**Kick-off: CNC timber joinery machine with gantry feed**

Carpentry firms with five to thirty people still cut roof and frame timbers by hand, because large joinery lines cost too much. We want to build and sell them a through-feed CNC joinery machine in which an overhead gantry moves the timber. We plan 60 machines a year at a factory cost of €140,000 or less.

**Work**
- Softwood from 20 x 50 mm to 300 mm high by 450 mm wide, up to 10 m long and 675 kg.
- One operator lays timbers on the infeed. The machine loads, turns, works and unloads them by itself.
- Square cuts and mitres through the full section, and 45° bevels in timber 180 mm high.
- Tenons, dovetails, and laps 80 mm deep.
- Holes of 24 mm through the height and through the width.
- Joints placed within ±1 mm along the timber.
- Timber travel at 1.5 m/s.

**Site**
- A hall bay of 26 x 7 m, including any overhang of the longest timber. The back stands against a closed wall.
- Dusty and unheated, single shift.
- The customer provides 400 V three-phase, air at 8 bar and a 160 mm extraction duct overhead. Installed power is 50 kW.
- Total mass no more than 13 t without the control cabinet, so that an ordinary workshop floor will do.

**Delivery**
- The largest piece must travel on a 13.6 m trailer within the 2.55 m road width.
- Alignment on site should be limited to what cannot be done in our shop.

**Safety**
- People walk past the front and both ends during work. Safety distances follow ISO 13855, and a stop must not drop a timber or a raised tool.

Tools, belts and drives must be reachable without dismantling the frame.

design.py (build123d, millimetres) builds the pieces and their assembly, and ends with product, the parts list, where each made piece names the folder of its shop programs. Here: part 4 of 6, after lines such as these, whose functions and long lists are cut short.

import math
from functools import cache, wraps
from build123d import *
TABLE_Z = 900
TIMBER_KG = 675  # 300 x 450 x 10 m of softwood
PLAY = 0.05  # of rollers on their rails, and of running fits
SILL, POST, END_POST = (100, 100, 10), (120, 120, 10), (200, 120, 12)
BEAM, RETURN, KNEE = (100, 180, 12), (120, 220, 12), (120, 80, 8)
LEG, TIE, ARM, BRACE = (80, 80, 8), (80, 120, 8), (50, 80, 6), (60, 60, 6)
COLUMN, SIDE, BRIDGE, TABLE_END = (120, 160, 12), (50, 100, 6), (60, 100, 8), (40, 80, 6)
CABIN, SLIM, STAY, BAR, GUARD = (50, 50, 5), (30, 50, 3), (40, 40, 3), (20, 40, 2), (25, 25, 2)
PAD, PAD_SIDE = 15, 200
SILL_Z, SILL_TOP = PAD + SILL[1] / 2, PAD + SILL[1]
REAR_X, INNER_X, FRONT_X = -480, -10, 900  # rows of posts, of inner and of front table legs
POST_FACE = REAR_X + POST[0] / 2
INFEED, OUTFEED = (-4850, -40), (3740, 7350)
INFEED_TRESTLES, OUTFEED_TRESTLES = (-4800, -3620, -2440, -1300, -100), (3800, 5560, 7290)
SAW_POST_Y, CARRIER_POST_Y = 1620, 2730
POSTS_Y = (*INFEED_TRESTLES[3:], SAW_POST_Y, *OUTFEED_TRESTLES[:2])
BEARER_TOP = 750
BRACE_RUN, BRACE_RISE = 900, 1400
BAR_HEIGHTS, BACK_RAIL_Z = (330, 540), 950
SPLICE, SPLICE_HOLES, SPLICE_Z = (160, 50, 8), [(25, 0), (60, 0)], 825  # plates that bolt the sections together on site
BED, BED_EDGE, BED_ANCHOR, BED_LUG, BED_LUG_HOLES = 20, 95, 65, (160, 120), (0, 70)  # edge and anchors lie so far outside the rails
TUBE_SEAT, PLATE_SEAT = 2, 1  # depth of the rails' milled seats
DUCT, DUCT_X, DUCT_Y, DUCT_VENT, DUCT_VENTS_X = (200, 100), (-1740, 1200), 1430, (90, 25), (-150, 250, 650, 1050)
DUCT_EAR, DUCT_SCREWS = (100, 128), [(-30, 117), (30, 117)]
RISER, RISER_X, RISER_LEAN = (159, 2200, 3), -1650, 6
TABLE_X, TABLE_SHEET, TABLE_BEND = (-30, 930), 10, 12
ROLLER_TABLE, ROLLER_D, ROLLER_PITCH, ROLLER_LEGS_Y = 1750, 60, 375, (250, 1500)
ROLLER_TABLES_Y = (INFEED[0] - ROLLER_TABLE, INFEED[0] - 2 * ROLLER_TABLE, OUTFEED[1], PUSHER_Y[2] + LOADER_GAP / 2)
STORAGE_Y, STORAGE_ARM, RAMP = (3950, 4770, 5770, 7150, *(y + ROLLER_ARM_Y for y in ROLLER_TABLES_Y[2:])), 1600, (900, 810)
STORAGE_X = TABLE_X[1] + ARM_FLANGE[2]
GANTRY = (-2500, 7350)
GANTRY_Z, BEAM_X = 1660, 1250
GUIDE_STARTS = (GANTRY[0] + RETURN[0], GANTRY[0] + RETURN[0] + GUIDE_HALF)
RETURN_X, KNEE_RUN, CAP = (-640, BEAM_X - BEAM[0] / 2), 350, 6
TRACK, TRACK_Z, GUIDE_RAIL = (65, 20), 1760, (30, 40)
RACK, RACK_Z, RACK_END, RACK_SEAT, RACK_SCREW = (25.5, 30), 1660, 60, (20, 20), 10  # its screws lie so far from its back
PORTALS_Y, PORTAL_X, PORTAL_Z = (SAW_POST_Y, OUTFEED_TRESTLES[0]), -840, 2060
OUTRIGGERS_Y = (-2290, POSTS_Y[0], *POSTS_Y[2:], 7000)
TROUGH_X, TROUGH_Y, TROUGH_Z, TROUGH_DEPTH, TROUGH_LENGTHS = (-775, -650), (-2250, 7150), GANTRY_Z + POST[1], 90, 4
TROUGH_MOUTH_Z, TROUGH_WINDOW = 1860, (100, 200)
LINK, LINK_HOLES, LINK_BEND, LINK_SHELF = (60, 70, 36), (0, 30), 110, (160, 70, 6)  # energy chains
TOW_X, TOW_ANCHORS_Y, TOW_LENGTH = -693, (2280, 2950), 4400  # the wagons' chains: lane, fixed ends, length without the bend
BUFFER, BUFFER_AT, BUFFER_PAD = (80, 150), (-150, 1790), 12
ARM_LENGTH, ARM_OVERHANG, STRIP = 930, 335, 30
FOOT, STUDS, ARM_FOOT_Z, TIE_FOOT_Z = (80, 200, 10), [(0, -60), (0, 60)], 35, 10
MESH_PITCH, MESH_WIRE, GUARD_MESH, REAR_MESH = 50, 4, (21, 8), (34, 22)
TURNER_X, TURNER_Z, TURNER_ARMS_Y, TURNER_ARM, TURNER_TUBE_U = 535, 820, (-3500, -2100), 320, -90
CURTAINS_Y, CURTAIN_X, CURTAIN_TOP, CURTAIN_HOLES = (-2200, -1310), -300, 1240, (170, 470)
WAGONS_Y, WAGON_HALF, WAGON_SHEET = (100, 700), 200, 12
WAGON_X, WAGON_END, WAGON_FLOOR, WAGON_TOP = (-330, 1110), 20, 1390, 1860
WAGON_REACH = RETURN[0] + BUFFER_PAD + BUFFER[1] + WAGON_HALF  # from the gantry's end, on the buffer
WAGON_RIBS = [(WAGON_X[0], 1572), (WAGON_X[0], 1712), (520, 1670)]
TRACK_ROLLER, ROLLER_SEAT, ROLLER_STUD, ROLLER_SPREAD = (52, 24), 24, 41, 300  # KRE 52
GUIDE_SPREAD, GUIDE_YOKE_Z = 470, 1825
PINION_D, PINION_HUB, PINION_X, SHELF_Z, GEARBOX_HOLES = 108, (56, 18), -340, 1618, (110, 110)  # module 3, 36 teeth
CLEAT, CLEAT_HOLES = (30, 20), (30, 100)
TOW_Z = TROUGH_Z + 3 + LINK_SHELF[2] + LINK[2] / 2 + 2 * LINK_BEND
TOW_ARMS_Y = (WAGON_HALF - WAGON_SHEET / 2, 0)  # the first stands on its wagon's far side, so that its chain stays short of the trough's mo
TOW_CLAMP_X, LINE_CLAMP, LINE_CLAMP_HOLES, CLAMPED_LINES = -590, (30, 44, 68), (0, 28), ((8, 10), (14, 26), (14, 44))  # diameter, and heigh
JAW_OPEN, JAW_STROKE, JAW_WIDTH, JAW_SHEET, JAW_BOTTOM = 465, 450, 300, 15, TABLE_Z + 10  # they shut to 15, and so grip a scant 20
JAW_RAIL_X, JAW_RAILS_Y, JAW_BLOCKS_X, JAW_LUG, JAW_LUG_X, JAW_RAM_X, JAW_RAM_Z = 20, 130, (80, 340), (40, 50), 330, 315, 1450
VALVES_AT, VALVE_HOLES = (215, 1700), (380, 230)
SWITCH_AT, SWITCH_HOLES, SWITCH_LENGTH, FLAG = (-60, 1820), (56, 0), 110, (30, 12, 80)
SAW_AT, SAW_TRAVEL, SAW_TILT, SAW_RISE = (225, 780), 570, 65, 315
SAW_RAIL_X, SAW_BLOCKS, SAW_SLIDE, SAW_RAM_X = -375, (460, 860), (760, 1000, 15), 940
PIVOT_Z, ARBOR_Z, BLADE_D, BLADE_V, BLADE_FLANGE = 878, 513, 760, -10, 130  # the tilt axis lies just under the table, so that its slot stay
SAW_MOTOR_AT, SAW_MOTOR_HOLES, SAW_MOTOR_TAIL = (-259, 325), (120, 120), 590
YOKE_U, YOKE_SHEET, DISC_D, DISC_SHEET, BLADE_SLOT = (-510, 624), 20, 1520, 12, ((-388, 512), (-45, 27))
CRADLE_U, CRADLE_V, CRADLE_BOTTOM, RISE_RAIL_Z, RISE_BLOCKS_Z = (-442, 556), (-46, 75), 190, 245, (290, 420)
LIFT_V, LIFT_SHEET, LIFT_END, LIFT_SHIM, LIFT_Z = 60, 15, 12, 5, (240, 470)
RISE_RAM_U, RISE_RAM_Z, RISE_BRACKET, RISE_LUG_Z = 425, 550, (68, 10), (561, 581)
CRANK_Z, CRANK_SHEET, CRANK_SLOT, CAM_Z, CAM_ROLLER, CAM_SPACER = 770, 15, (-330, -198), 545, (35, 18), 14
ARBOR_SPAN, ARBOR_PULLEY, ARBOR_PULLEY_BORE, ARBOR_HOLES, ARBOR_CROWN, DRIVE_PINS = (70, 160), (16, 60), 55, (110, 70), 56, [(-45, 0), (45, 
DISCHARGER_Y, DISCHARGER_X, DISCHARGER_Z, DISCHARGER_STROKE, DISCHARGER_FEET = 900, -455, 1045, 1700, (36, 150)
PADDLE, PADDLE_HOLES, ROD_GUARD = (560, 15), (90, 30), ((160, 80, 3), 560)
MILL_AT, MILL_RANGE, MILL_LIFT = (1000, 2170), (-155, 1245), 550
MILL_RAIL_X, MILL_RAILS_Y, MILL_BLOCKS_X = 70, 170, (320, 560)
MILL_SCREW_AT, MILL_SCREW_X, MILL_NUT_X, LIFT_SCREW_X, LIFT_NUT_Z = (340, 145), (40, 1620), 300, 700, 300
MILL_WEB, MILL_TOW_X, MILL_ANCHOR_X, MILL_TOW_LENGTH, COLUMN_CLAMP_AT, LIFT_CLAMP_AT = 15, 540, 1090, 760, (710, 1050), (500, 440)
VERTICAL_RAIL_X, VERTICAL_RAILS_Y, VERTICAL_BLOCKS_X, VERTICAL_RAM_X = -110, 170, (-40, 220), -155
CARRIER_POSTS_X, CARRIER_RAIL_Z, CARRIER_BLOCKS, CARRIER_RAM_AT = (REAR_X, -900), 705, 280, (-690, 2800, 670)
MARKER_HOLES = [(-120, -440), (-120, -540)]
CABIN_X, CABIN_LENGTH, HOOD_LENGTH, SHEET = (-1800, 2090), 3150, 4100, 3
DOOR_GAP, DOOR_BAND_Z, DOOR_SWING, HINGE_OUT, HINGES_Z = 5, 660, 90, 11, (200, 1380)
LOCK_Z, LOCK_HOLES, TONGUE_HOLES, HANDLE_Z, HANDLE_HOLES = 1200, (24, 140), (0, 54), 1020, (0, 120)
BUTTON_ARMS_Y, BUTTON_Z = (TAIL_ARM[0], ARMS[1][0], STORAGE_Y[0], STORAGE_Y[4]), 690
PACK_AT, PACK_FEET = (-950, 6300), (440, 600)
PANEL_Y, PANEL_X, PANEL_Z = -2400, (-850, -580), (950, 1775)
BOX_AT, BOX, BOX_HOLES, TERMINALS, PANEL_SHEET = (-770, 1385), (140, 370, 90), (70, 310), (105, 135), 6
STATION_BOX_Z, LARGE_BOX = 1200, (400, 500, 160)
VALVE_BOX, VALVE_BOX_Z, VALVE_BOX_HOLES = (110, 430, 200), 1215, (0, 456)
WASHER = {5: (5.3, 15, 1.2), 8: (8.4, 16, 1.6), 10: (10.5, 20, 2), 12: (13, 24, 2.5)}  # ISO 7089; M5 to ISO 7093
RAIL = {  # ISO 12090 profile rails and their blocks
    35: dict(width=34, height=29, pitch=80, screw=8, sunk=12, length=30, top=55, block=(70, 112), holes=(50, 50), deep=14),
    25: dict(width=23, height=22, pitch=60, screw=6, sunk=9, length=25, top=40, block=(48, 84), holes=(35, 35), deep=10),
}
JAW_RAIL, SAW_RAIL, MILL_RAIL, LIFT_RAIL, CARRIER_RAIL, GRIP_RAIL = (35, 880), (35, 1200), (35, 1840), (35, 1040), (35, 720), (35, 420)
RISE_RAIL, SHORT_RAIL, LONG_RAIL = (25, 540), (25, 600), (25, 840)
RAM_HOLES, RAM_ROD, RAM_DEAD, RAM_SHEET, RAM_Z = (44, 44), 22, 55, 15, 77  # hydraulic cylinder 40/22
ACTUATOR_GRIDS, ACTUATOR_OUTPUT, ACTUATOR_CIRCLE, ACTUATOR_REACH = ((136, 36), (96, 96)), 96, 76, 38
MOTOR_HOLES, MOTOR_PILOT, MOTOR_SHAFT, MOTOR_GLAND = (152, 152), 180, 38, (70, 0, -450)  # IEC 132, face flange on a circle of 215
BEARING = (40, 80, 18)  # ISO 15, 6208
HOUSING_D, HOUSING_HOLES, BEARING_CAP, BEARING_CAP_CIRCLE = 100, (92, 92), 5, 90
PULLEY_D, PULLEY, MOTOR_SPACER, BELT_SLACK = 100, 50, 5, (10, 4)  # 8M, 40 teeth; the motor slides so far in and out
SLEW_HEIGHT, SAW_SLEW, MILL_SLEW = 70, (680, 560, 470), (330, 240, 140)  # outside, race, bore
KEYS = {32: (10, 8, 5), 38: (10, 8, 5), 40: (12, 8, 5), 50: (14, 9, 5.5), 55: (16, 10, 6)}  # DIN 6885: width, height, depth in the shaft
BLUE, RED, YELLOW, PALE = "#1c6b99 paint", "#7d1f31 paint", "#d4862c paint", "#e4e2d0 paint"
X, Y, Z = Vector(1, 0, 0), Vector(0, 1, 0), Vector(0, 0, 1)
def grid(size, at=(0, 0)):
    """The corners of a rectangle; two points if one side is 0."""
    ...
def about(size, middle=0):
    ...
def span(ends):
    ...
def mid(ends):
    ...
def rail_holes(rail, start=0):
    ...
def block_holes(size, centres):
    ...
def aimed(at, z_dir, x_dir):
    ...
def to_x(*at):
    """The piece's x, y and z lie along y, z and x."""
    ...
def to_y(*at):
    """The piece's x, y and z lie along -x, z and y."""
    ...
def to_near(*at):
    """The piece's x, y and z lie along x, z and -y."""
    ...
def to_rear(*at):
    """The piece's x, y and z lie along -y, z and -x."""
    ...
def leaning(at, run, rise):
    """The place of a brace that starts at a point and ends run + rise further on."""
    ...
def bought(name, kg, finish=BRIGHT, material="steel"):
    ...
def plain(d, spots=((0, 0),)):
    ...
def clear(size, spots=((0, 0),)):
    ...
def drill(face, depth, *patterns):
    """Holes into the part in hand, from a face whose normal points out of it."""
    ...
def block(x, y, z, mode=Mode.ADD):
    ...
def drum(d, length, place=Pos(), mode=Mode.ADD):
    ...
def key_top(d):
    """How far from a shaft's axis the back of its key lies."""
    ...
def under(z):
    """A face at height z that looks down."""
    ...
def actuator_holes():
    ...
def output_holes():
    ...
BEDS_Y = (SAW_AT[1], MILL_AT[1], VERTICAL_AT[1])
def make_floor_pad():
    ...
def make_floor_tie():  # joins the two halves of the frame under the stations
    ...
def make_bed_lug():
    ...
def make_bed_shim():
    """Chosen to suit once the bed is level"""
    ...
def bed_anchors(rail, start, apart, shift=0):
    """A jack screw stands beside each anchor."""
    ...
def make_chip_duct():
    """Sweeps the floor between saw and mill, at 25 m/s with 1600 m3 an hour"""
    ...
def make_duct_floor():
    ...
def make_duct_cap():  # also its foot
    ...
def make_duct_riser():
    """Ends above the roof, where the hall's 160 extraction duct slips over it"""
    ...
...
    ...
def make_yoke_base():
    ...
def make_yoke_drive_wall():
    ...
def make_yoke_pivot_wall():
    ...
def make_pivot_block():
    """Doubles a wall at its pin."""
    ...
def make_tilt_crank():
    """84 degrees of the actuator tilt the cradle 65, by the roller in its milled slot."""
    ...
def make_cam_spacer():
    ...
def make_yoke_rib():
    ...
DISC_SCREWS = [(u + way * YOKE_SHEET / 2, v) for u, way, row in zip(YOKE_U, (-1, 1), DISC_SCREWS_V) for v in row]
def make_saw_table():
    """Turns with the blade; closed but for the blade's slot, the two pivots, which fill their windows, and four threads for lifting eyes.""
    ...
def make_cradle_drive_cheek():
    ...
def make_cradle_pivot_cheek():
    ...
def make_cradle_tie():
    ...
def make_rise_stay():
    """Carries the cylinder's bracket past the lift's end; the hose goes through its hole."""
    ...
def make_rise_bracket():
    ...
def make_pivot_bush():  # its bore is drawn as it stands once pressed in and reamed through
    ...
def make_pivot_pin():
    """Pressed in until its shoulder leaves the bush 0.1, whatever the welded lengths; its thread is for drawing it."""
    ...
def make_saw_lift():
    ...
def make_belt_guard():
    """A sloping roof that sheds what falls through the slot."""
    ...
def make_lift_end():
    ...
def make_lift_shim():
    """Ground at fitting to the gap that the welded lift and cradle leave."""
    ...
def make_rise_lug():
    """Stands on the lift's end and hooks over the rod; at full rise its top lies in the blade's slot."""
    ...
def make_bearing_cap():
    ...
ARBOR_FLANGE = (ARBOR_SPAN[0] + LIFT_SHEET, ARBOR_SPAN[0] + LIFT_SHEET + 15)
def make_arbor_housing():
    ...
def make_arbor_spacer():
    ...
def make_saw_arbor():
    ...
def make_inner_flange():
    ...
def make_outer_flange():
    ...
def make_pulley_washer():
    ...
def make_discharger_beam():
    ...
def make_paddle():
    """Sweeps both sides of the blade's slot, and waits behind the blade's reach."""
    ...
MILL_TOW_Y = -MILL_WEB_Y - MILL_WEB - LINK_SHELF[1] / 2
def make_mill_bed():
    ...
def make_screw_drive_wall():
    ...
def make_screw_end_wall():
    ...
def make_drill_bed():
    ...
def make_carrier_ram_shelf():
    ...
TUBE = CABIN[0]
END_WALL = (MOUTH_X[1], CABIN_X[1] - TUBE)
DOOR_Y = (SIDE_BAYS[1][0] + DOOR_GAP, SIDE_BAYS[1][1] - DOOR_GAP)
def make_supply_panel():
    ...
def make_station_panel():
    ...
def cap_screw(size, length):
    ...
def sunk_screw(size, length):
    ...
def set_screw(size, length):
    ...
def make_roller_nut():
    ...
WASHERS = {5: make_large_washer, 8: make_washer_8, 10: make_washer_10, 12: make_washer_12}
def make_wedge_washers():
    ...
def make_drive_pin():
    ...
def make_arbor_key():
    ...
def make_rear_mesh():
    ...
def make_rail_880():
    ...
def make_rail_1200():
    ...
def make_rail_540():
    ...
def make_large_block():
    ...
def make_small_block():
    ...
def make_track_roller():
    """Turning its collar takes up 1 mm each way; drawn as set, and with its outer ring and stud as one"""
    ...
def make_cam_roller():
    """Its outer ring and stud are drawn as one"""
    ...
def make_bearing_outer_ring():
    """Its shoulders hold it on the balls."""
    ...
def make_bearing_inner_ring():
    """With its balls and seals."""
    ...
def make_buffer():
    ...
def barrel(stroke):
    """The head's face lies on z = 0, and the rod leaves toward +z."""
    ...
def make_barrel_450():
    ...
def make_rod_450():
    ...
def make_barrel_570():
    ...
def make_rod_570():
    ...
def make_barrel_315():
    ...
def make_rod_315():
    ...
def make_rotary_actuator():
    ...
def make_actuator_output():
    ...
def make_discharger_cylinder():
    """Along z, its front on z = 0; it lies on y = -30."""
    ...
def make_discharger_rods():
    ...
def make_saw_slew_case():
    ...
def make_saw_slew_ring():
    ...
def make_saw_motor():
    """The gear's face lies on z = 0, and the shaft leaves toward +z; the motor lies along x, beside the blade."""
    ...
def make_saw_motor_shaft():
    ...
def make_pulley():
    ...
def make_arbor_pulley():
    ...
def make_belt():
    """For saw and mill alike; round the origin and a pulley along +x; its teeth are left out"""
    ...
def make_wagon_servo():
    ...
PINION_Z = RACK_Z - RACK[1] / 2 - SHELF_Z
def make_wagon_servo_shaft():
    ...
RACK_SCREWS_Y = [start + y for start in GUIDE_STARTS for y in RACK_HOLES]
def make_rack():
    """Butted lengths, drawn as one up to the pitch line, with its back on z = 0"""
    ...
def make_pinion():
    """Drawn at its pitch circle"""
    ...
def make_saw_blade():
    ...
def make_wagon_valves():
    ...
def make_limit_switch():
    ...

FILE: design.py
@bought("safety switch with guard locking and escape release, 24 V, two channels", 0.5, "#b02a20 plastic", "PBT-GF30")
def make_guard_lock():
    """Its head reaches behind the door's stile."""
    with BuildPart() as part:
        block(about(40), about(LOCK_HOLES[1] + 30), (0, 40))
        block((-75, 0), about(30), (10, 40))
        block(about(22, -TUBE - DOOR_GAP), about(7), (10, 37), Mode.SUBTRACT)
        drill(Pos(0, 0, 40), 40, clear(5, grid(LOCK_HOLES)))
    return part.part


@bought("coded actuator tongue for a safety switch", 0.035)
def make_lock_tongue():
    with BuildPart() as part:
        block(about(16), about(TONGUE_HOLES[1] + 16), (0, 3))
        block(about(14), about(3), (0, 34))
        drill(Pos(0, 0, 3), 3, clear(5, grid(TONGUE_HOLES)))
    return part.part


@bought("bow handle 120", 0.06, "black plastic", "PA6-GF30")
def make_door_handle():
    with BuildPart() as part:
        with BuildSketch(Plane.YZ):
            RectangleRounded(HANDLE_HOLES[1] + 24, 90, 14)
            RectangleRounded(HANDLE_HOLES[1] - 24, 64, 10, mode=Mode.SUBTRACT)
        extrude(amount=10, both=True)
        split(bisect_by=Plane.XY)
        drill(Pos(0, 0, 45), 45, clear(5, grid(HANDLE_HOLES)))
        drill(Pos(0, 0, 45), 35, plain(10, grid(HANDLE_HOLES)))
    return part.part


HINGE = "weld-on door hinge 20 x 120 with leaves"


@bought(HINGE, 0.42, RED)
def make_post_leaf():
    """Two knuckles and the pin."""
    with BuildPart() as part:
        drum(20, 120)
        block((-HINGE_OUT, -5), (0, 40), (0, 120))
        block(about(24), about(24), (35, 85 + 2 * PLAY), Mode.SUBTRACT)
        drum(12, 120)
    return part.part


@bought(HINGE, 0.14, RED)
def make_door_leaf():
    with BuildPart() as part:
        drum(20, 50, Pos(0, 0, 35))
        block((-HINGE_OUT, -5), (-30, 0), (35, 85))
        drum(12 + 2 * PLAY, 50, Pos(0, 0, 35), Mode.SUBTRACT)
    return part.part


@bought("sheet-steel enclosure with three 24 V 5/2 air valves", 5.5, BLUE)
def make_pusher_valves():
    width, height, depth = VALVE_BOX
    with BuildPart() as part:
        block(about(width), about(height), (0, depth))
        block(about(width - 4), about(height - 4), (0, depth - 2), Mode.SUBTRACT)
        block(about(50), about(VALVE_BOX_HOLES[1] + 24), (0, 4))
        drill(Pos(0, 0, 4), 4, clear(8, grid(VALVE_BOX_HOLES)))
    return part.part


@bought("stacking cable clamp for three lines, 5 to 14", 0.06, "#2f6b3c plastic", "PP")
def make_cable_clamp():
    """Its layers are drawn as one"""
    length, width, height = LINE_CLAMP
    with BuildPart() as part:
        block(about(length), about(width), (0, height))
        for d, z in CLAMPED_LINES:
            drum(d + 0.2, length, to_x(-length / 2, 0, z), Mode.SUBTRACT)
        drill(Pos(0, 0, height), height, clear(6, grid(LINE_CLAMP_HOLES)))
    return part.part


def chain_end():
    """The links between the two ends, which roll, are drawn by the lines that they carry"""
    length, width, height = LINK
    with BuildPart() as part:
        block((-length, 0), about(width), (0, height))
        block((-length, 0), about(width - 10), (5, height - 3), Mode.SUBTRACT)
        block((-length, -15), about(width - 10), (5, height), Mode.SUBTRACT)
        drill(Pos(0, 0, 5), 5, clear(6, grid(LINK_HOLES, (-length / 2, 0))))
    return part.part


@bought(f"gliding energy chain 60 x 28 inside, R {LINK_BEND}, 4.75 m: end link", 0.06, "black plastic", "PA6-GF30")
def make_wagon_energy_chain():
    return chain_end()


@bought(f"closed energy chain 60 x 28 inside, R {LINK_BEND}, 1.1 m: end link", 0.06, "black plastic", "PA6-GF30")
def make_mill_energy_chain():
    return chain_end()


@bought("ring cable lug 16 mm2, M6, for the protective earth", 0.012, "brass", "copper")
def make_earth_lug():
    with BuildPart() as part:
        block(about(13), (-7, 14), (0, 2))
        drum(9, 16, to_y(0, 12, 4.6))
        drill(Pos(0, 0, 2), 2, clear(6))
    return part.part


@bought("pneumatic marker pen unit, 8 bar", 1.4, "aluminium", "aluminium")
def make_marker():
    """In the horizontal drill's frame, on its bed."""
    (x, front), (_, back) = MARKER_HOLES
    with BuildPart() as part:
        block(about(40, x), (back - 15, front + 15), (0, 8))
        block(about(40, x), (back + 12, front - 12), (0, 70))
        drum(26, 420, to_y(x, front - 20, 56))
        drill(Pos(0, 0, 8), 8, clear(6, MARKER_HOLES))
    return part.part


# ---------------------------------------------------------------- putting it together
# Screws on all that turns, slides or shakes go in with thread locker, which is not among the joins

PLACES, MAKERS = {}, {}  # by the piece's name
BODIES, JOINS, ORDER, JOINTS, COUPLES, DRIVES, TOOLS, CABLES = {"frame": []}, [], [], [], [], [], [], []
STOPS, LOOPS, FEET, BUTTONS = [], [], [], []
SOCKETS = {}  # by the joint that they serve: body, a point in front of the socket, and the socket


def copies(title):
    return [place * MAKERS[title]() for place in PLACES[title]]


@cache
def corners(make):
    box = make().bounding_box()
    return [Pos(x, y, z) for x in (box.min.X, box.max.X) for y in (box.min.Y, box.max.Y) for z in (box.min.Z, box.max.Z)]


def bounds(make, place):
    return [(min(row), max(row)) for row in zip(*((place * corner).position for corner in corners(make)))]


def seam(one, other):
    """Whether two placed pieces meet along more than a corner."""
    shared = sorted(min(a[1], b[1]) - max(a[0], b[0]) for a, b in zip(one[2], other[2]))
    if shared[0] < -0.3 or shared[1] < 1.5 or shared[2] < 10:
        return False
    if "bought" in one[0].entry:  # mesh lies flat on its frame
        return shared[0] < 0.3
    return (one[1] * one[0]()).distance_to(other[1] * other[0]()) < 0.3


def numbers(vector):
    return [round(v, 4) for v in vector]


class Bench:
    """Where pieces are put together: notes each copy's place and body, its joins and its step of the order."""

    def __init__(self, body="frame", origin=Pos()):
        self.body, self.origin, self.steps, self.welded = body, origin, [], {}

    def on(self, body, origin=None):
        """The same steps, for another body or from another origin."""
        bench = Bench(body, origin or self.origin)
        bench.steps, bench.welded = self.steps, self.welded
        return bench

    def way(self, vector):
        return (self.origin * Pos(vector)).position - self.origin.position

    def copy(self, make, place, body=None):
        MAKERS[make.title] = make
        PLACES.setdefault(make.title, []).append(self.origin * place)
        name = f"{make.title}-{len(PLACES[make.title])}"
        BODIES.setdefault(body or self.body, []).append(name)
        return name

    def step(self, names, way, travel):
        """way: where they come from, a list of moves from their place outward, or how a belt is put on."""
        if isinstance(way, str):
            how = {"in_place": way}
        elif isinstance(way, list):
            how = {"path": [numbers(self.way(move)) for move in way]}
        else:
            how = {"from": numbers(self.way(way)), "travel": round(travel)}
        self.steps.append({"put": names, **(how if self.steps else {})})
        return names

    def put(self, make, *places, way=Z, travel=60):
        return self.step([self.copy(make, place) for place in places], way, travel)

    def unit(self, fixed, moving, place, body, shift=Pos(), travel=60, way=None):
        """Both parts of a bought unit; it comes from behind, unless a way is given."""
        return self.step([self.copy(fixed, place), self.copy(moving, place * shift, body)], -Plane(place).z_dir if way is None else way, travel)

    def weld(self, make, *places, way=Z, travel=60):
        """MIG fillet welds to each welded piece that it meets; sheet and mesh are stitch welded."""
        names = []
        for place in places:
            (name,) = self.put(make, place, way=way, travel=travel)
            this = make, self.origin * place, bounds(make, self.origin * place)
            JOINS.extend([name, other, "weld"] for other, that in self.welded.items() if seam(this, that))
            self.welded[name] = this
            names.append(name)
        return names

    def screw(self, size, length, face, spots=((0, 0),), kind=cap_screw, past=2, washers=False, then=None):
        """past: how far beyond its own length a screw must travel to come free. then: a further move on its way out."""
        out = Plane(face).z_dir
        if washers:
            self.put(WASHERS[size], *(face * Pos(u, v) for u, v in spots), way=out, travel=length + past)
            face *= Pos(0, 0, WASHER[size][2])
        way = [out * (length + past), then] if then else out
        return self.put(kind(size, length), *(face * Pos(u, v) for u, v in spots), way=way, travel=length + past)

    def lock(self, d, place, z):
        """A set screw that bears on a shaft's key."""
        self.screw(8, 10, place * to_x(key_top(d) + 10, 0, z), kind=set_screw, past=35)

    def socket(self, name, face):
        """Where a cable or hose ends; the face looks out of it."""
        SOCKETS[name] = self.body, *((self.origin * face * Pos(0, 0, out)).position for out in (80, 0))

    def add(self, bench, name, way=Z, travel=60):
        """Fits what was built aside."""
        ORDER.append({"group": name, "steps": bench.steps})
        self.step([f"@{name}"], way, travel)

    def rails(self, make, rail, places, body, blocks_at, screw=None):
        """Screws rails down, and runs their blocks on from one end."""
        size, sizes = rail[0], RAIL[rail[0]]
        for place in places:
            self.put(make, place, way=Plane(place).z_dir)
            self.screw(sizes["screw"], screw or sizes["length"], place * Pos(0, 0, sizes["height"] - sizes["sunk"]), [(x, 0) for x in rail_holes(rail)], past=sizes["sunk"] + 2)
            for x in sorted(blocks_at):
                travel = rail[1] - x + sizes["block"][1] / 2 + 3
                self.on(body).put(make_large_block if size == 35 else make_small_block, place * Pos(x, 0), way=Plane(place).x_dir, travel=travel)

    def ram(self, barrel, rod, head, out, body, thick=RAM_SHEET, past=2, then=None):
        """A cylinder whose rod stands out so far, and is screwed into the other body's lug. then: a further move on its way out."""
        pair = self.unit(barrel, rod, head, body, Pos(0, 0, out), out + 20, then and [Plane(head).z_dir * -(out + 20), then])
        self.socket(body, head * to_x(31, 0, -32))
        self.screw(8, 25 if thick <= RAM_SHEET else 30, head * Pos(0, 0, thick), grid(RAM_HOLES), past=past)
        return pair

    def joint(self, name, kind, at, axis, reach=None, **more):
        """The body of that name moves on this bench's body."""
        at = (self.origin * Pos(at)).position
        JOINTS.append({"name": name, "type": kind, "on": self.body, "moves": name, "at": numbers(at), "axis": numbers(self.way(axis)), **({"range": list(reach)} if reach else {}), **more})


def join(one, other, how="press"):
    JOINS.append([one, other, how])


def drive(joint, by, rated, peak, speed, brake=True):
    """On a hydraulic axis the brake is a load-holding valve, or the slewing drive's worm"""
    DRIVES.append({"joint": joint, "by": by, "rated": rated, "peak": peak, "speed": speed, "brake": brake})


PUSH, PULL, JAW_PULL = 5000, 3450, 8700  # N, of a cylinder 40/22 at 40 bar; the jaws have the full 100 bar
INFEED_BOX, STATION_BOX = to_near(BOX_AT[0], PANEL_Y, BOX_AT[1]), to_rear(REAR_X - POST[0] / 2 - 12, SAW_POST_Y, STATION_BOX_Z)
END_WALLS, DOOR_FACE = (to_near(END_WALL[0], 0, 0), to_y(END_WALL[1], CABIN_LENGTH, 0)), to_x(CABIN_X[1], DOOR_Y[0] + TUBE, 0)
PUSHER_BOX = to_near(REAR_X, GANTRY[1] - END_POST[1], VALVE_BOX_Z)
TABLE_ENDS = to_x(TABLE_X[0], INFEED[1] + TABLE_END[0] / 2, TABLE_Z - STRIP), to_rear(TABLE_X[1], OUTFEED[0] - TABLE_END[0] / 2, TABLE_Z - STRIP)
GRID_Y = ROLLER_TABLES_Y[1] + ROLLER_LEGS_Y[0] - (ARM[1] + TUBE) / 2, ROLLER_TABLES_Y[3] + ROLLER_LEGS_Y[1] + (ARM[1] + TUBE) / 2
RAMP_AT = leaning((STORAGE_X + STORAGE_ARM, STORAGE_Y[2], RAMP[1]), X * RAMP[0], -Z * RAMP[1])
GANTRY_ENDS = ((GANTRY[0] + RETURN[0] / 2, -1), (GANTRY[1] - RETURN[0] / 2, 1))  # y, and the way out of the gantry


def foot(bench, place, height):
    bench.weld(make_foot_plate, place * Pos(0, 0, height), way=-Z, travel=8)
    FEET.append((place, height))


def stand_arm(bench, x, y):
    """The leg under an arm's tip; four of them take a stop button."""
    bench.weld(make_button_leg if y in BUTTON_ARMS_Y else make_arm_leg, Pos(x, y, ARM_FOOT_Z + FOOT[2]), way=-Z, travel=30)
    foot(bench, Pos(x, y), ARM_FOOT_Z)
    if y in BUTTON_ARMS_Y:
        BUTTONS.append(to_y(x, y + ARM[0] / 2, BUTTON_Z))


def bolt_splices(site, places):
    for place in places:
        site.screw(8, 16, place * Pos(0, 0, SPLICE[2]), SPLICE_HOLES)


def chain_shelf(at, heading):
    """The place of the shelf under a chain whose middle leaves that point."""
    return aimed(Vector(at) - Z * (LINK[2] / 2 + LINK_SHELF[2]), Z, heading)


def fit_chain_end(bench, make, shelf):
    fit_small(bench, make, shelf * Pos(0, 0, LINK_SHELF[2]), 6, 10, 5, grid(LINK_HOLES, (-LINK[0] / 2, 0)))


def fit_line_clamp(bench, face):
    fit_small(bench, make_cable_clamp, face, 6, 80, LINE_CLAMP[2], grid(LINE_CLAMP_HOLES))


TOW_WAYS = (-1, 1)  # the wagons' chains loop away from each other, so that they share one lane and never cross
TOW_ANCHORS = [chain_shelf((TOW_X, y, TOW_Z - 2 * LINK_BEND), Y * way) for y, way in zip(TOW_ANCHORS_Y, TOW_WAYS)]
MILL_TOW_Z = LINK_SHELF[2] + LINK[2] / 2 + 2 * LINK_BEND
MILL_ANCHOR = chain_shelf((MILL_ANCHOR_X, MILL_AT[1] + MILL_TOW_Y, MILL_TOW_Z - 2 * LINK_BEND), X)


def cap_arm(bench, strip_piece, x, y, length, angle=0):
    place = Pos(x, y, TABLE_Z - STRIP) * Rot(0, 0, angle)
    bench.put(strip_piece, place)
    bench.screw(6, 40, place * Pos(0, 0, STRIP), [(u, 0) for u in strip_holes(length)], sunk_screw)


def weld_base(site):
    trestles = (*INFEED_TRESTLES, *OUTFEED_TRESTLES)
    pack_sills = about(PACK_FEET[1], PACK_AT[1])
    site.weld(make_floor_pad, Pos(REAR_X, trestles[0]))
    site.weld(make_infeed_sill, to_y(REAR_X, INFEED[0], SILL_Z))
    site.weld(make_floor_pad, *(Pos(REAR_X, y) for y in INFEED_TRESTLES[1:]), way=-X, travel=220)
    site.weld(make_floor_tie, to_y(REAR_X, INFEED_TRESTLES[-1] + PAD_SIDE / 2, PAD / 2))
    site.weld(make_floor_pad, Pos(REAR_X, OUTFEED_TRESTLES[0]))
    site.weld(make_outfeed_sill, to_y(REAR_X, OUTFEED[0], SILL_Z))
    site.weld(make_floor_pad, *(Pos(REAR_X, y) for y in OUTFEED_TRESTLES[1:]), way=-X, travel=220)
    site.weld(make_cross_sill, *(to_x(REAR_X + SILL[0] / 2, y, SILL_Z) for y in trestles), travel=120)
    site.weld(make_infeed_sill, to_y(FRONT_X, INFEED[0], SILL_Z), way=X)
    site.weld(make_outfeed_sill, to_y(FRONT_X, OUTFEED[0], SILL_Z), way=X)
    site.weld(make_floor_pad, *(Pos(FRONT_X, y) for y in trestles), way=X, travel=220)
    site.weld(make_post_shoe, to_y(REAR_X, SAW_POST_Y - POST[1] / 2, SILL_Z))
    site.weld(make_carrier_sill, to_x(CARRIER_POSTS_X[1] - POST[0] / 2, CARRIER_POST_Y, SILL_Z))
    site.weld(make_pack_sill, *(to_x(PACK_AT[0] - PACK_FEET[0] / 2 - 50, y, SILL_Z) for y in pack_sills), way=-X)
    site.weld(make_floor_pad, Pos(CARRIER_POSTS_X[1], CARRIER_POST_Y), *(Pos(PACK_AT[0] - 180, y) for y in pack_sills), way=-X, travel=220)
    site.weld(make_post, *(Pos(REAR_X, y, SILL_TOP) for y in POSTS_Y))
    site.weld(make_carrier_post, *(Pos(x, CARRIER_POST_Y, SILL_TOP) for x in CARRIER_POSTS_X))
    for y, way in ((POSTS_Y[1], -1), (POSTS_Y[-1], 1)):
        site.weld(make_post_brace, leaning((REAR_X, y + way * POST[1] / 2, SILL_TOP + BRACE_RISE), Y * way * BRACE_RUN, -Z * BRACE_RISE), way=-X, travel=120)
    site.weld(make_table_leg, *(Pos(x, y, SILL_TOP) for y in trestles for x in (INNER_X, FRONT_X)))
    for x in (INNER_X, FRONT_X):
        site.weld(make_infeed_bearer, to_y(x, INFEED[0], BEARER_TOP - LEG[1] / 2))
        site.weld(make_outfeed_bearer, to_y(x, OUTFEED[0], BEARER_TOP - LEG[1] / 2))
    site.weld(make_guard_bar, *(to_y(FRONT_X + (LEG[0] + BAR[0]) / 2, OUTFEED_TRESTLES[0], z) for z in BAR_HEIGHTS), way=X)
    site.weld(make_infeed_back_rail, to_y(POST_FACE + STAY[0] / 2, POSTS_Y[0] - POST[1] / 2, BACK_RAIL_Z), way=X)
    site.weld(make_outfeed_back_rail, to_y(POST_FACE + STAY[0] / 2, OUTFEED[0], BACK_RAIL_Z), way=X)
    site.weld(make_bridge, *(to_x(POST_FACE, y, TABLE_Z - STRIP - BRIDGE[1] / 2) for y in (SAW_POST_Y, CARRIER_POST_Y)), way=X)
    site.weld(make_curtain_bracket, *(to_rear(INNER_X - LEG[0] / 2, y, BEARER_TOP - LEG[1] / 2) for y in CURTAINS_Y))
    site.weld(make_curtain_post, *(Pos(CURTAIN_X, y, BEARER_TOP - 10) for y in CURTAINS_Y))
    site.weld(make_carrier_ram_shelf, Pos(CARRIER_RAM_AT), way=Y, travel=160)
    site.weld(make_turner_drive_wall, to_near(TURNER_X, TURNER_ARMS_Y[0] + 10 - ACTUATOR_REACH, TURNER_Z))
    site.weld(make_turner_bearing_wall, to_near(TURNER_X, TURNER_ARMS_Y[1] + 40, TURNER_Z))
    site.weld(make_discharger_beam, to_y(REAR_X - 20, INFEED[1], DISCHARGER_Z - LEG[1] / 2), way=-X, travel=120)
    site.weld(make_station_panel, STATION_BOX * Pos(0, 0, -12), way=-X)


def set_duct(site):
    duct, top, lean = Bench(origin=Pos(0, DUCT_Y)), PAD + SHEET + DUCT[1], Rot(-RISER_LEAN, 0, 0) * Rot(0, 0, 90)
    duct.weld(make_duct_floor, Pos(0, 0, PAD))
    duct.weld(make_chip_duct, aimed((DUCT_X[0], 0, top), -Z, Y))
    duct.weld(make_duct_cap, to_rear(DUCT_X[0], 0, 0), to_x(DUCT_X[1], 0, 0), travel=130)
    duct.weld(make_duct_riser, Pos(RISER_X, 0, top) * lean)
    site.add(duct, "chip duct", [Z * (PAD + 5), X * (PORTAL_X - DUCT_X[1])])
    site.screw(8, 16, Pos(REAR_X, DUCT_Y, PAD + SHEET), DUCT_SCREWS)


def set_beds(site):
    """Each is welded and milled by itself, levelled, and bolted to the floor tie."""
    saw, mill, drills = benches = [Bench(origin=Pos(0, y)) for y in BEDS_Y]
    saw.weld(make_saw_bed, Pos())
    saw.weld(make_ram_bracket, to_x(SAW_RAM_X - RAM_SHEET, 0, RAM_Z))
    mill.weld(make_mill_bed, Pos())
    mill.weld(make_screw_drive_wall, to_x(MILL_SCREW_X[1], *MILL_SCREW_AT))
    mill.weld(make_screw_end_wall, to_x(MILL_SCREW_X[0] - 20, *MILL_SCREW_AT))
    mill.on("frame", Pos()).weld(make_chain_shelf, MILL_ANCHOR, way=-Y)
    drills.weld(make_drill_bed, Pos())
    drills.weld(make_ram_bracket, to_x(VERTICAL_RAM_X, 0, RAM_Z))
    rails = (SAW_RAIL, SAW_RAIL_X, SAW_BLOCKS[1]), (MILL_RAIL, MILL_RAIL_X, 2 * MILL_RAILS_Y), (JAW_RAIL, VERTICAL_RAIL_X, 2 * VERTICAL_RAILS_Y)
    for name, bench, rail in zip(("saw bed", "mill bed", "drill bed"), benches, rails):
        bench.weld(make_bed_lug, Pos(REAR_X, 0, BED))
        here = site.on("frame", bench.origin)
        here.put(make_bed_shim, Pos(REAR_X, 0, PAD))
        here.add(bench, name)
        here.screw(16, BED, Pos(0, 0, BED), bed_anchors(*rail, 50), set_screw)
        here.screw(12, 35, Pos(REAR_X, 0, BED + PAD), grid(BED_LUG_HOLES), washers=True)


def buffer_seat(y, way):
    return aimed((BUFFER_AT[0], y - way * RETURN[0] / 2, BUFFER_AT[1]), -Y * way, X)


def weld_gantry(site):
    return_z, beam_top = GANTRY_Z + RETURN[1] / 2, GANTRY_Z + POST[1]
    for y, way in GANTRY_ENDS:
        site.weld(make_end_post, Pos(REAR_X, y, SILL_TOP) * Rot(0, 0, 90 + 90 * way), way=Y * way, travel=140)
        site.weld(make_end_return, to_x(RETURN_X[0] + CAP, y, return_z), way=Y * way, travel=140)
        site.weld(make_return_cap, to_x(RETURN_X[0], y, return_z), way=Y * way, travel=140)
        site.weld(make_knee_brace, leaning((REAR_X + END_POST[0] / 2, y, GANTRY_Z - KNEE_RUN), X * KNEE_RUN, Z * KNEE_RUN), way=Y * way, travel=140)
    site.weld(make_guide_beam, *(to_y(REAR_X, y, GANTRY_Z + POST[1] / 2) for y in GUIDE_STARTS), travel=240)
    site.weld(make_guide_rail, *(to_y(REAR_X, y, beam_top + GUIDE_RAIL[1] / 2) for y in GUIDE_STARTS), travel=120)
    site.weld(make_track, *(to_y(POST_FACE + TRACK[0] / 2, y, TRACK_Z) for y in GUIDE_STARTS), travel=140)
    site.weld(make_rack_seat, *(to_y(POST_FACE + RACK_SEAT[0] / 2, y, RACK_Z + (RACK[1] + RACK_SEAT[1]) / 2) for y in GUIDE_STARTS), way=[X * 80, -Z * 400])
    flag_x = REAR_X + (GUIDE_RAIL[0] + FLAG[0]) / 2  # the switch meets a flag 80 before the buffer
    flags = (GANTRY[0] + WAGON_REACH + SWITCH_AT[0], GANTRY[1] - WAGON_REACH + SWITCH_AT[0] - FLAG[2])
    site.weld(make_switch_flag, *(to_y(flag_x, y, beam_top + FLAG[1] / 2) for y in flags))
    site.weld(make_outrigger, *(to_rear(REAR_X - POST[0] / 2, y, GANTRY_Z + POST[1] / 2) for y in OUTRIGGERS_Y), way=-X)
    site.weld(make_trough_stand, Pos(mid(TROUGH_X), OUTRIGGERS_Y[0] - 10, beam_top))
    site.weld(make_trough_mouth, Pos(mid(TROUGH_X), GANTRY[0], TROUGH_MOUTH_Z))
    site.weld(make_cable_trough, *(Pos(mid(TROUGH_X), TROUGH_Y[0] + k * span(TROUGH_Y) / TROUGH_LENGTHS, TROUGH_Z) for k in range(TROUGH_LENGTHS)), travel=190)
    site.weld(make_chain_shelf, *TOW_ANCHORS, travel=100)
    for y in PORTALS_Y:
        site.weld(make_portal_post, Pos(PORTAL_X, y, GANTRY_Z), way=-X)
        site.weld(make_portal_arm, to_x(PORTAL_X - POST[0] / 2, y, PORTAL_Z + POST[1] / 2))
        site.weld(make_portal_hanger, Pos(BEAM_X, y, GANTRY_Z + BEAM[1]), way=X, travel=120)
    for make, y in ((make_near_overhead_beam, GANTRY[0] + CAP), (make_far_overhead_beam, mid(GANTRY))):
        site.weld(make, to_y(BEAM_X, y, GANTRY_Z + BEAM[1] / 2), way=X, travel=120)
    site.weld(make_track, *(to_y(RETURN_X[1] - TRACK[0] / 2, y, TRACK_Z) for y in GUIDE_STARTS), travel=140)
    for y, way in GANTRY_ENDS:
        site.weld(make_beam_cap, aimed((BEAM_X, y + way * (RETURN[0] / 2 - CAP), GANTRY_Z + BEAM[1] / 2), Y * way, X), way=Y * way)
        site.weld(make_return_closer, aimed((RETURN_X[1], y, GANTRY_Z + (BEAM[1] + RETURN[1]) / 2), X, Z))
        site.weld(make_buffer_pad, buffer_seat(y, way), way=-Y * way)
    site.weld(make_supply_panel, to_near(0, PANEL_Y + PANEL_SHEET, 0), way=-Y, travel=140)
    mat, mesh_z = REAR_MESH[0] * MESH_PITCH + MESH_WIRE, GANTRY_Z - 10 - REAR_MESH[1] * MESH_PITCH / 2
    site.weld(make_rear_mesh, *(to_rear(REAR_X - POST[0] / 2, GANTRY[1] - END_POST[1] - 2 - (k + 0.5) * mat, mesh_z) for k in range(2)), way=-X, travel=10)
    site.weld(make_guard_bar, to_y(REAR_X - (POST[0] + BAR[0]) / 2, OUTFEED[0], mesh_z - (REAR_MESH[1] * MESH_PITCH + MESH_WIRE + BAR[1]) / 2), way=-X)


def fit_gantry(site):
    for y, way in GANTRY_ENDS:
        site.put(make_buffer, buffer_seat(y, way) * Pos(0, 0, BUFFER_PAD), way=-Y * way, travel=20)
    back = to_x(POST_FACE, 0, RACK_Z)
    (rack,) = site.put(make_rack, back, way=[X * 80, -Z * 400])
    site.screw(8, 30, back * to_near(0, 9 - RACK[1] / 2, RACK_SCREW), [(y, 0) for y in RACK_SCREWS_Y], past=30, then=X * 100)
    return rack


def fit_roller(bench, place, aside=None):
    """aside: the way along the track by which a roller leaves the hanging wagon."""
    out, travel = Plane(place).z_dir, ROLLER_STUD + 1
    bench.put(make_track_roller, place, way=[out * travel, aside * 110, -out * 100] if aside else out, travel=travel)
    bench.put(make_roller_nut, place * under(-WAGON_END), way=-out, travel=25)

def build_wagon(site, number, rack):
    y = WAGONS_Y[number - 1]
    name, jaw_name, pinion_name = f"wagon {number}", f"jaw {number}", f"pinion {number}"
    bench = Bench(name, Pos(0, y))
    bench.weld(make_wagon_floor, Pos(0, 0, WAGON_FLOOR))
    bench.weld(make_wagon_bulkhead, to_x(JAW_RAM_X, 0, JAW_RAM_Z))
    bench.weld(make_wagon_side, to_near(0, -WAGON_INSIDE, 0), way=-Y)
    bench.weld(make_wagon_side, to_near(0, WAGON_HALF, 0), way=Y)
    bench.weld(make_shelf_cleat, *(to_x(WAGON_X[0], v, SHELF_Z - CLEAT[1] / 2) for v in about(2 * WAGON_INSIDE - CLEAT[0])))
    bench.weld(make_wagon_rear_end, to_x(WAGON_BACK, 0, 0))
    bench.weld(make_wagon_front_end, to_x(WAGON_X[1], 0, 0), way=X)
    bench.weld(make_guide_yoke, Pos(0, 0, GUIDE_YOKE_Z), way=-X)
    way, arm_y = TOW_WAYS[number - 1], TOW_ARMS_Y[number - 1]
    bench.weld(make_tow_arm, to_near(0, arm_y + WAGON_SHEET / 2, 0))
    shelf = chain_shelf((TOW_X, arm_y + way * (WAGON_SHEET / 2 + LINK_SHELF[0]), TOW_Z), Y * way)
    bench.weld(make_tow_shelf, shelf, way=Y * way)
    rib_y = -WAGON_HALF - 12.5
    bench.weld(make_short_rib, *(to_x(x, rib_y, z) for x, z in WAGON_RIBS), way=-Y)
    bench.weld(make_long_rib, to_x(FLOOR_REAR, rib_y, 1540), way=-Y)
    bench.weld(make_fixed_jaw, to_x(-2 * JAW_SHEET, 0, 0), way=-Z)
    bench.weld(make_fixed_jaw_rib, *(to_near(0, v + JAW_SHEET / 2, 0) for v in about(120)), way=-X)
    rollers = [(end(x, v, z), Y * math.copysign(1, v)) for end, x in ((to_rear, WAGON_BACK), (to_x, WAGON_X[1] + WAGON_END)) for v, z in WAGON_ROLLERS]
    for place in (*(Pos(x, v) * under(GUIDE_YOKE_Z) for x, v in GUIDE_ROLLERS), *(place for place, _ in rollers if place.position.Z > TRACK_Z)):
        fit_roller(bench, place)

    rails = [Pos(0, 0, WAGON_FLOOR) * place for place in JAW_RAILS]
    bench.rails(make_rail_880, JAW_RAIL, rails, jaw_name, [JAW_OPEN + x - JAW_RAIL_X for x in JAW_BLOCKS_X])
    jaw = Bench(jaw_name, Pos(JAW_OPEN, y))
    jaw.weld(make_jaw_slide, Pos(0, 0, JAW_TOP))
    jaw.weld(make_jaw_lug, Pos(JAW_LUG_X + JAW_LUG[0] / 2, 0, JAW_TOP + 20))
    jaw.weld(make_moving_jaw, to_x(JAW_SHEET, 0, 0), way=-Z)
    jaw.weld(make_moving_jaw_rib, *(to_near(0, v + JAW_SHEET / 2, 0) for v in about(120)), way=X)
    (pad,) = jaw.put(make_jaw_pad, to_rear(JAW_SHEET, 0, 0), way=-X)
    jaw.screw(8, 25, to_rear(0, 0, 0), JAW_PAD_SPOTS, sunk_screw)
    bench.add(jaw, jaw_name, -Z, 180)
    bench.on(jaw_name).screw(8, 30, Pos(JAW_OPEN, 0) * under(JAW_TOP), block_holes(35, JAW_BLOCKS))
    cylinder = bench.ram(make_barrel_450, make_rod_450, to_x(JAW_RAM_X, 0, JAW_RAM_Z), JAW_OPEN + JAW_LUG_X - JAW_RAM_X, jaw_name)
    bench.put(make_jaw_pad, to_x(-JAW_SHEET, 0, 0), way=X)
    bench.screw(8, 25, to_x(0, 0, 0), JAW_PAD_SPOTS, sunk_screw)
    fit_small(bench, make_wagon_valves, to_near(VALVES_AT[0], -WAGON_HALF, VALVES_AT[1]), 8, 16, 6, grid(VALVE_HOLES))
    switch = to_rear(WAGON_BACK, *SWITCH_AT)
    fit_small(bench, make_limit_switch, switch, 5, 16, 5, grid(SWITCH_HOLES), 15)
    bench.socket(f"switch {number}", switch * to_y(0, 20, 30))
    fit_line_clamp(bench, aimed((TOW_CLAMP_X, arm_y + way * WAGON_SHEET / 2, TOW_Z), Y * way, X))
    fit_chain_end(bench, make_wagon_energy_chain, shelf)
    if number == 1:
        bench.put(make_buffer, to_y(BUFFER_AT[0], WAGON_HALF, BUFFER_AT[1]), way=Y, travel=20)
    fit_chain_end(site, make_wagon_energy_chain, TOW_ANCHORS[number - 1])
    site.add(bench, name, Z, 1000)

    # The wagon is lowered onto its tracks; the lower rollers and the drive go in, and come out, where it hangs.
    bench = site.on(name, bench.origin)
    for place, aside in rollers:
        if place.position.Z < TRACK_Z:
            fit_roller(bench, place, aside)
    gear, axis = Bench(name, bench.origin), Pos(PINION_X, 0, SHELF_Z)
    gear.put(make_drive_shelf, axis)
    servo = gear.unit(make_wagon_servo, make_wagon_servo_shaft, axis, pinion_name, travel=90)
    gear.screw(8, 25, axis * Pos(0, 0, 15), grid(GEARBOX_HOLES))
    (pinion,) = gear.on(pinion_name).put(make_pinion, axis * Pos(0, 0, PINION_Z))
    gear.on(pinion_name).lock(32, axis, PINION_Z + RACK[1] + PINION_HUB[1] / 2)
    bench.add(gear, f"drive of {name}", [X * 130, Z * 560])
    bench.screw(10, 35, axis * Pos(0, 0, 15), SHELF_SPOTS, washers=True)

    # Each wagon runs from buffer to buffer once the other has made way.
    apart = 2 * WAGON_HALF + BUFFER[1]
    ends = [(GANTRY[0] + WAGON_REACH + k * apart - at, GANTRY[1] - WAGON_REACH - (1 - k) * apart - at) for k, at in enumerate(WAGONS_Y)]
    after = {"wagon 2": ends[1][1]} if number == 1 else {"wagon 1": ends[0][0]}
    site.joint(name, "slide", (PINION_X, y, TRACK_Z), Y, ends[number - 1], after=after)
    bench.joint(pinion_name, "hinge", (PINION_X, 0, RACK_Z), Z)
    bench.joint(jaw_name, "slide", (JAW_OPEN, 0, WAGON_FLOOR), X, (-JAW_STROKE, 0))
    COUPLES.append({"follows": pinion_name, "drive": name, "ratio": round(360 / math.pi / PINION_D, 4), "between": [pinion, rack], "unit": True})
    drive(name, servo, 2200, 6000, 1700)  # 13 N m through 10:1 to a pinion of 108
    drive(jaw_name, cylinder, JAW_PULL, JAW_PULL, 150)
    TOOLS.append({"on": pad, "at": [JAW_OPEN, y, JAW_BOTTOM + 150], "payload_kg": TIMBER_KG})  # it slides on the table


def build_cartridge(body, turning, place, ends, housing, shaft, spacer):
    """A spindle in its two bearings."""
    bench = Bench(body, place)
    rotor = bench.on(turning)
    (spindle_copy,) = rotor.put(shaft, Pos())
    far = span(ends) + PULLEY + 15
    first = bench.unit(make_bearing_outer_ring, make_bearing_inner_ring, Pos(0, 0, ends[0]), turning, travel=far, way=Z)
    rotor.put(spacer, Pos(0, 0, ends[0] + BEARING[2]), travel=far)
    bench.put(housing, Pos(), travel=far)
    fit_small(bench, make_bearing_cap, under(ends[0]), 4, 12, BEARING_CAP, BEARING_CAP_HOLES, 110)
    second = bench.unit(make_bearing_outer_ring, make_bearing_inner_ring, Pos(0, 0, ends[1] - BEARING[2]), turning, travel=80, way=Z)
    for _, inner in (first, second):
        join(inner, spindle_copy)
    return bench, spindle_copy


def fit_belt(bench, name, driven, spindle_at, motor_seat):
    """The motor's pulley, and the belt from there to the spindle's."""
    rotor, axis = f"{name} motor", Plane(motor_seat).z_dir
    (driver,) = bench.on(rotor).put(make_pulley, motor_seat, way=axis)
    bench.on(rotor).lock(MOTOR_SHAFT, motor_seat, PULLEY / 2)
    across = spindle_at.position - motor_seat.position
    across -= axis * across.dot(axis)
    # The endless belt is laid on with the motor slid in, and then tensioned
    (band,) = bench.put(make_belt, aimed(motor_seat.position, axis, across), way="threaded")
    bench.joint(f"{name} spindle", "hinge", motor_seat.position + across, Plane(spindle_at).z_dir)
    bench.joint(rotor, "hinge", motor_seat.position, Plane(spindle_at).z_dir)
    COUPLES.append({"follows": rotor, "drive": f"{name} spindle", "between": [driver, driven], "belt": band})


def build_saw(site):
    origin = Pos(*SAW_AT)
    here = site.on("frame", origin)
    rails = [Pos(SAW_RAIL_X - SAW_AT[0], y, PAD) for y in about(SAW_BLOCKS[1])]
    here.rails(make_rail_1200, SAW_RAIL, rails, "saw traverse", [SAW_AT[0] + x - SAW_RAIL_X for x in about(SAW_BLOCKS[0])])

    slide = Bench("saw traverse", origin)
    slide.weld(make_saw_slide, Pos(0, 0, BLOCK_TOP))
    slide.weld(make_ram_lug, to_x(SAW_SLIDE[0] / 2, 0, RAM_Z), way=X)
    swivel = slide.unit(make_saw_slew_case, make_saw_slew_ring, Pos(0, 0, SAW_SLEW_Z) * Rot(0, 0, 180), "saw swivel", way=Z)
    slide.screw(12, 35, under(BLOCK_TOP), slew_holes(SAW_SLEW)[0])
    slide.socket("saw swivel", to_y(-SAW_SLEW[0] / 2 - 8, 400, SAW_SLEW_Z + 33))
    here.add(slide, "saw slide", Z, 100)
    here.on("saw traverse").screw(8, 25, Pos(0, 0, SAW_SLEW_Z), block_holes(35, grid(SAW_BLOCKS)))
    head = SAW_RAM_X - SAW_AT[0]
    traverse = here.ram(make_barrel_570, make_rod_570, to_rear(head, 0, RAM_Z), head - SAW_SLIDE[0] / 2 - RAM_SHEET, "saw traverse")

    yoke, outer = Bench("saw swivel", origin), YOKE_U[0] - YOKE_SHEET
    yoke.weld(make_yoke_base, Pos(0, 0, YOKE_Z))
    walls = yoke.weld(make_yoke_drive_wall, to_x(outer, 0, CRANK_Z)) + yoke.weld(make_yoke_pivot_wall, to_x(YOKE_U[1], 0, CRANK_Z))
    blocks = yoke.weld(make_pivot_block, to_x(YOKE_U[0], 0, CRANK_Z), to_rear(YOKE_U[1], 0, CRANK_Z))
    yoke.weld(make_yoke_rib, *(to_near(outer, v + 7.5, YOKE_FLOOR) for v in about(320)), way=-X)
    tilt = yoke.unit(make_rotary_actuator, make_actuator_output, to_x(outer, 0, CRANK_Z), "tilt crank")
    yoke.screw(12, 35, to_x(YOKE_U[0], 0, CRANK_Z), actuator_holes(), past=25)
    yoke.socket("saw tilt", to_x(outer, 0, CRANK_Z) * to_near(0, -85, -110))
    crank = to_x(outer + ACTUATOR_REACH, 0, CRANK_Z)
    fit_small(yoke.on("tilt crank"), make_tilt_crank, crank, 12, 35, CRANK_SHEET, output_holes())
    here.add(yoke, "saw yoke")
    yoke = here.on("saw swivel")
    yoke.screw(12, 40, Pos(0, 0, YOKE_FLOOR), slew_holes(SAW_SLEW)[1])

    cradle, pivots = Bench("saw tilt", origin), (to_rear(CRADLE_U[0], 0, PIVOT_Z), to_x(CRADLE_U[1], 0, PIVOT_Z))
    cheeks = cradle.weld(make_cradle_drive_cheek, to_x(CRADLE_U[0] - 20, 0, 0))
    cradle.weld(make_cradle_tie, to_x(CRADLE_U[0], 54, CRADLE_BOTTOM + 25), way=X)
    cheeks += cradle.weld(make_cradle_pivot_cheek, to_x(CRADLE_U[1], 0, 0), way=X)
    cradle.weld(make_rise_stay, to_near(0, -RISE_BRACKET[0] / 2, 0), way=-Y)
    cradle.weld(make_rise_bracket, Pos(RISE_RAM_U, 0, RISE_RAM_Z), way=Y)
    for place, cheek in zip(pivots, cheeks):
        join(cradle.put(make_pivot_bush, place, way=Plane(place).z_dir)[0], cheek)
    rails = [aimed((u - way * PLATE_SEAT, 0, RISE_RAIL_Z), X * way, Z) for u, way in zip(CRADLE_U, (1, -1))]
    cradle.rails(make_rail_540, RISE_RAIL, rails, "saw rise", [z - RISE_RAIL_Z for z in RISE_BLOCKS_Z])

    lift = Bench("saw rise", origin)
    lift.weld(make_saw_lift, to_near(0, LIFT_V + LIFT_SHEET, 0))
    lift.weld(make_lift_end, to_x(LIFT_U[0], 0, 0), way=-X)
    lift.weld(make_lift_end, to_x(LIFT_U[1] - LIFT_END, 0, 0), way=X)
    lift.weld(make_rise_lug, to_near(0, 10, 0), way=-X)
    start = Vector(SAW_MOTOR_AT[0], LIFT_V - PULLEY / 2, SAW_MOTOR_AT[1])
    along = Vector(-start.X, 0, ARBOR_Z - start.Z).normalized()
    above = along.cross(Y)
    lift.weld(make_belt_guard, aimed(start + above * (PULLEY_D / 2 + 14) - along * 60, along, above), way=-Y)
    cradle.add(lift, "saw lift", Y, 240)
    lift = cradle.on("saw rise")
    lift.screw(6, 20, to_rear(LIFT_U[1] - LIFT_END, 0, 0), block_holes(25, RISE_BLOCKS), past=45)
    lift.put(make_lift_shim, to_rear(LIFT_U[0], 0, 0), way=-Y, travel=80)
    lift.screw(6, 25, to_x(LIFT_U[0] + LIFT_END, 0, 0), block_holes(25, RISE_BLOCKS))
    rise = cradle.ram(make_barrel_315, make_rod_315, aimed((RISE_RAM_U, 0, RISE_RAM_Z), Z, -Y), RISE_LUG_Z[0] - RISE_RAM_Z, "saw rise", RISE_BRACKET[1])

    axis = to_y(0, BLADE_V, ARBOR_Z)
    cartridge, arbor = build_cartridge("saw rise", "saw spindle", origin * axis, ARBOR_SPAN, make_arbor_housing, make_saw_arbor, make_arbor_spacer)
    lift.add(cartridge, "saw arbor", Y, 100)
    lift.screw(10, 35, axis * Pos(0, 0, ARBOR_FLANGE[1]), grid(ARBOR_HOLES))
    turning = cradle.on("saw spindle", origin * axis)
    turning.put(make_pulley_washer, Pos(0, 0, ARBOR_SPAN[1]))
    turning.put(make_wedge_washers, Pos(0, 0, ARBOR_SPAN[1] + 8))
    turning.screw(12, 30, Pos(0, 0, ARBOR_SPAN[1] + 10))
    motor_at = to_near(SAW_MOTOR_AT[0], LIFT_V + LIFT_SHEET, SAW_MOTOR_AT[1])
    motor = lift.unit(make_saw_motor, make_saw_motor_shaft, motor_at, "saw motor", travel=100)
    lift.socket("saw motor", motor_at * to_x(SAW_MOTOR_TAIL + 25, 0, -80))
    lift.screw(10, 35, motor_at * Pos(0, 0, LIFT_SHEET), grid(SAW_MOTOR_HOLES), washers=True)
    turning.put(make_arbor_key, Pos(ARBOR_PULLEY_BORE / 2 - KEYS[ARBOR_PULLEY_BORE][2], 0, mid(ARBOR_PULLEY)), way=X, travel=10)
    (pulley,) = turning.put(make_arbor_pulley, Pos(), way=-Z, travel=80)
    fit_belt(lift, "saw", pulley, axis, to_near(SAW_MOTOR_AT[0], BLADE_V + ARBOR_PULLEY[0] + PULLEY, SAW_MOTOR_AT[1]))
    (flange,) = turning.put(make_inner_flange, Pos(), way=-Z, travel=40)
    join(flange, arbor)
    for pin in turning.put(make_drive_pin, *(Pos(u, v, -15) for u, v in DRIVE_PINS), way=-Z, travel=35):
        join(pin, flange)
    (blade,) = turning.put(make_saw_blade, Pos(0, 0, -2), way=-Z, travel=20)
    turning.put(make_outer_flange, Pos(), way=-Z, travel=20)
    turning.screw(16, 40, under(-22))

    roller = to_rear(CRADLE_U[0] - 20, 0, CAM_Z)
    cradle.put(make_cam_spacer, roller, way=-X)
    cradle.put(make_cam_roller, roller * Pos(0, 0, CAM_SPACER), way=-X)
    here.add(cradle, "saw cradle", [X * 22, Z * 110, Y * 90, Z * 700])
    for place, wall, boss in zip(pivots, walls, blocks):
        (pin,) = yoke.put(make_pivot_pin, place, way=Plane(place).z_dir, travel=95)
        join(pin, wall)
        join(pin, boss)
    yoke.put(make_saw_table, Pos(0, 0, DISC_Z), travel=15)
    yoke.screw(10, 30, Pos(0, 0, DISC_Z + DISC_SHEET), DISC_SCREWS, sunk_screw)

    here.joint("saw traverse", "slide", (0, 0, BLOCK_TOP), X, about(SAW_TRAVEL))
    slide.joint("saw swivel", "hinge", (0, 0, YOKE_Z), Z, (-180, 180))
    # Deep bevels of either hand are cut with the drive swung down (minus), after half a turn of the swivel if need be.
    # The control limits the rise by the tilt. Height of cut: 308 upright, 200 at -45 degrees, 95 at -65, 100 at +45.
    yoke.joint("saw tilt", "hinge", (CRADLE_U[0], 0, PIVOT_Z), X, about(2 * SAW_TILT))
    yoke.joint("tilt crank", "hinge", crank.position, X)
    LOOPS.append({"between": ["tilt crank", "saw tilt"], "type": "slot", "at": numbers((origin * crank * Pos(0, CAM_Z - CRANK_Z, CRANK_SHEET / 2)).position), "axis": [1, 0, 0], "along": [0, 0, 1]})
    cleared = {"wagon 2": SAW_POST_Y - WAGONS_Y[1]}  # the control clears the way of blade and paddle first
    cradle.joint("saw rise", "slide", (0, 0, ARBOR_Z), Z, (0, SAW_RISE), after=cleared)
    drive("saw traverse", traverse, PULL, PUSH, 250)
    drive("saw swivel", swivel, 600, 1200, 60)
    drive("saw tilt", tilt, 2000, 2000, 30)
    drive("saw rise", rise, PULL, PUSH, 200)
    drive("saw spindle", motor, 71, 180, 1480 * 6)
    TOOLS.append({"on": blade, "at": [*SAW_AT, ARBOR_Z + BLADE_D / 2], "payload_kg": 0})

    mount = to_x(DISCHARGER_X, DISCHARGER_Y, DISCHARGER_Z + 30)
    pair = site.unit(make_discharger_cylinder, make_discharger_rods, mount * Pos(0, 0, -20), "discharger", way=Z)
    site.screw(8, 25, Pos(REAR_X - 20, DISCHARGER_Y, DISCHARGER_Z + 12), grid(DISCHARGER_FEET))
    site.on("discharger").put(make_paddle, mount * Pos(0, 0, -2), way=X)
    site.on("discharger").screw(8, 25, mount * Pos(0, 0, PADDLE[1] - 2), grid(PADDLE_HOLES), sunk_screw)
    site.joint("discharger", "slide", mount.position, X, (0, DISCHARGER_STROKE), after=cleared)
    drive("discharger", pair, 850, 1000, 500, False)
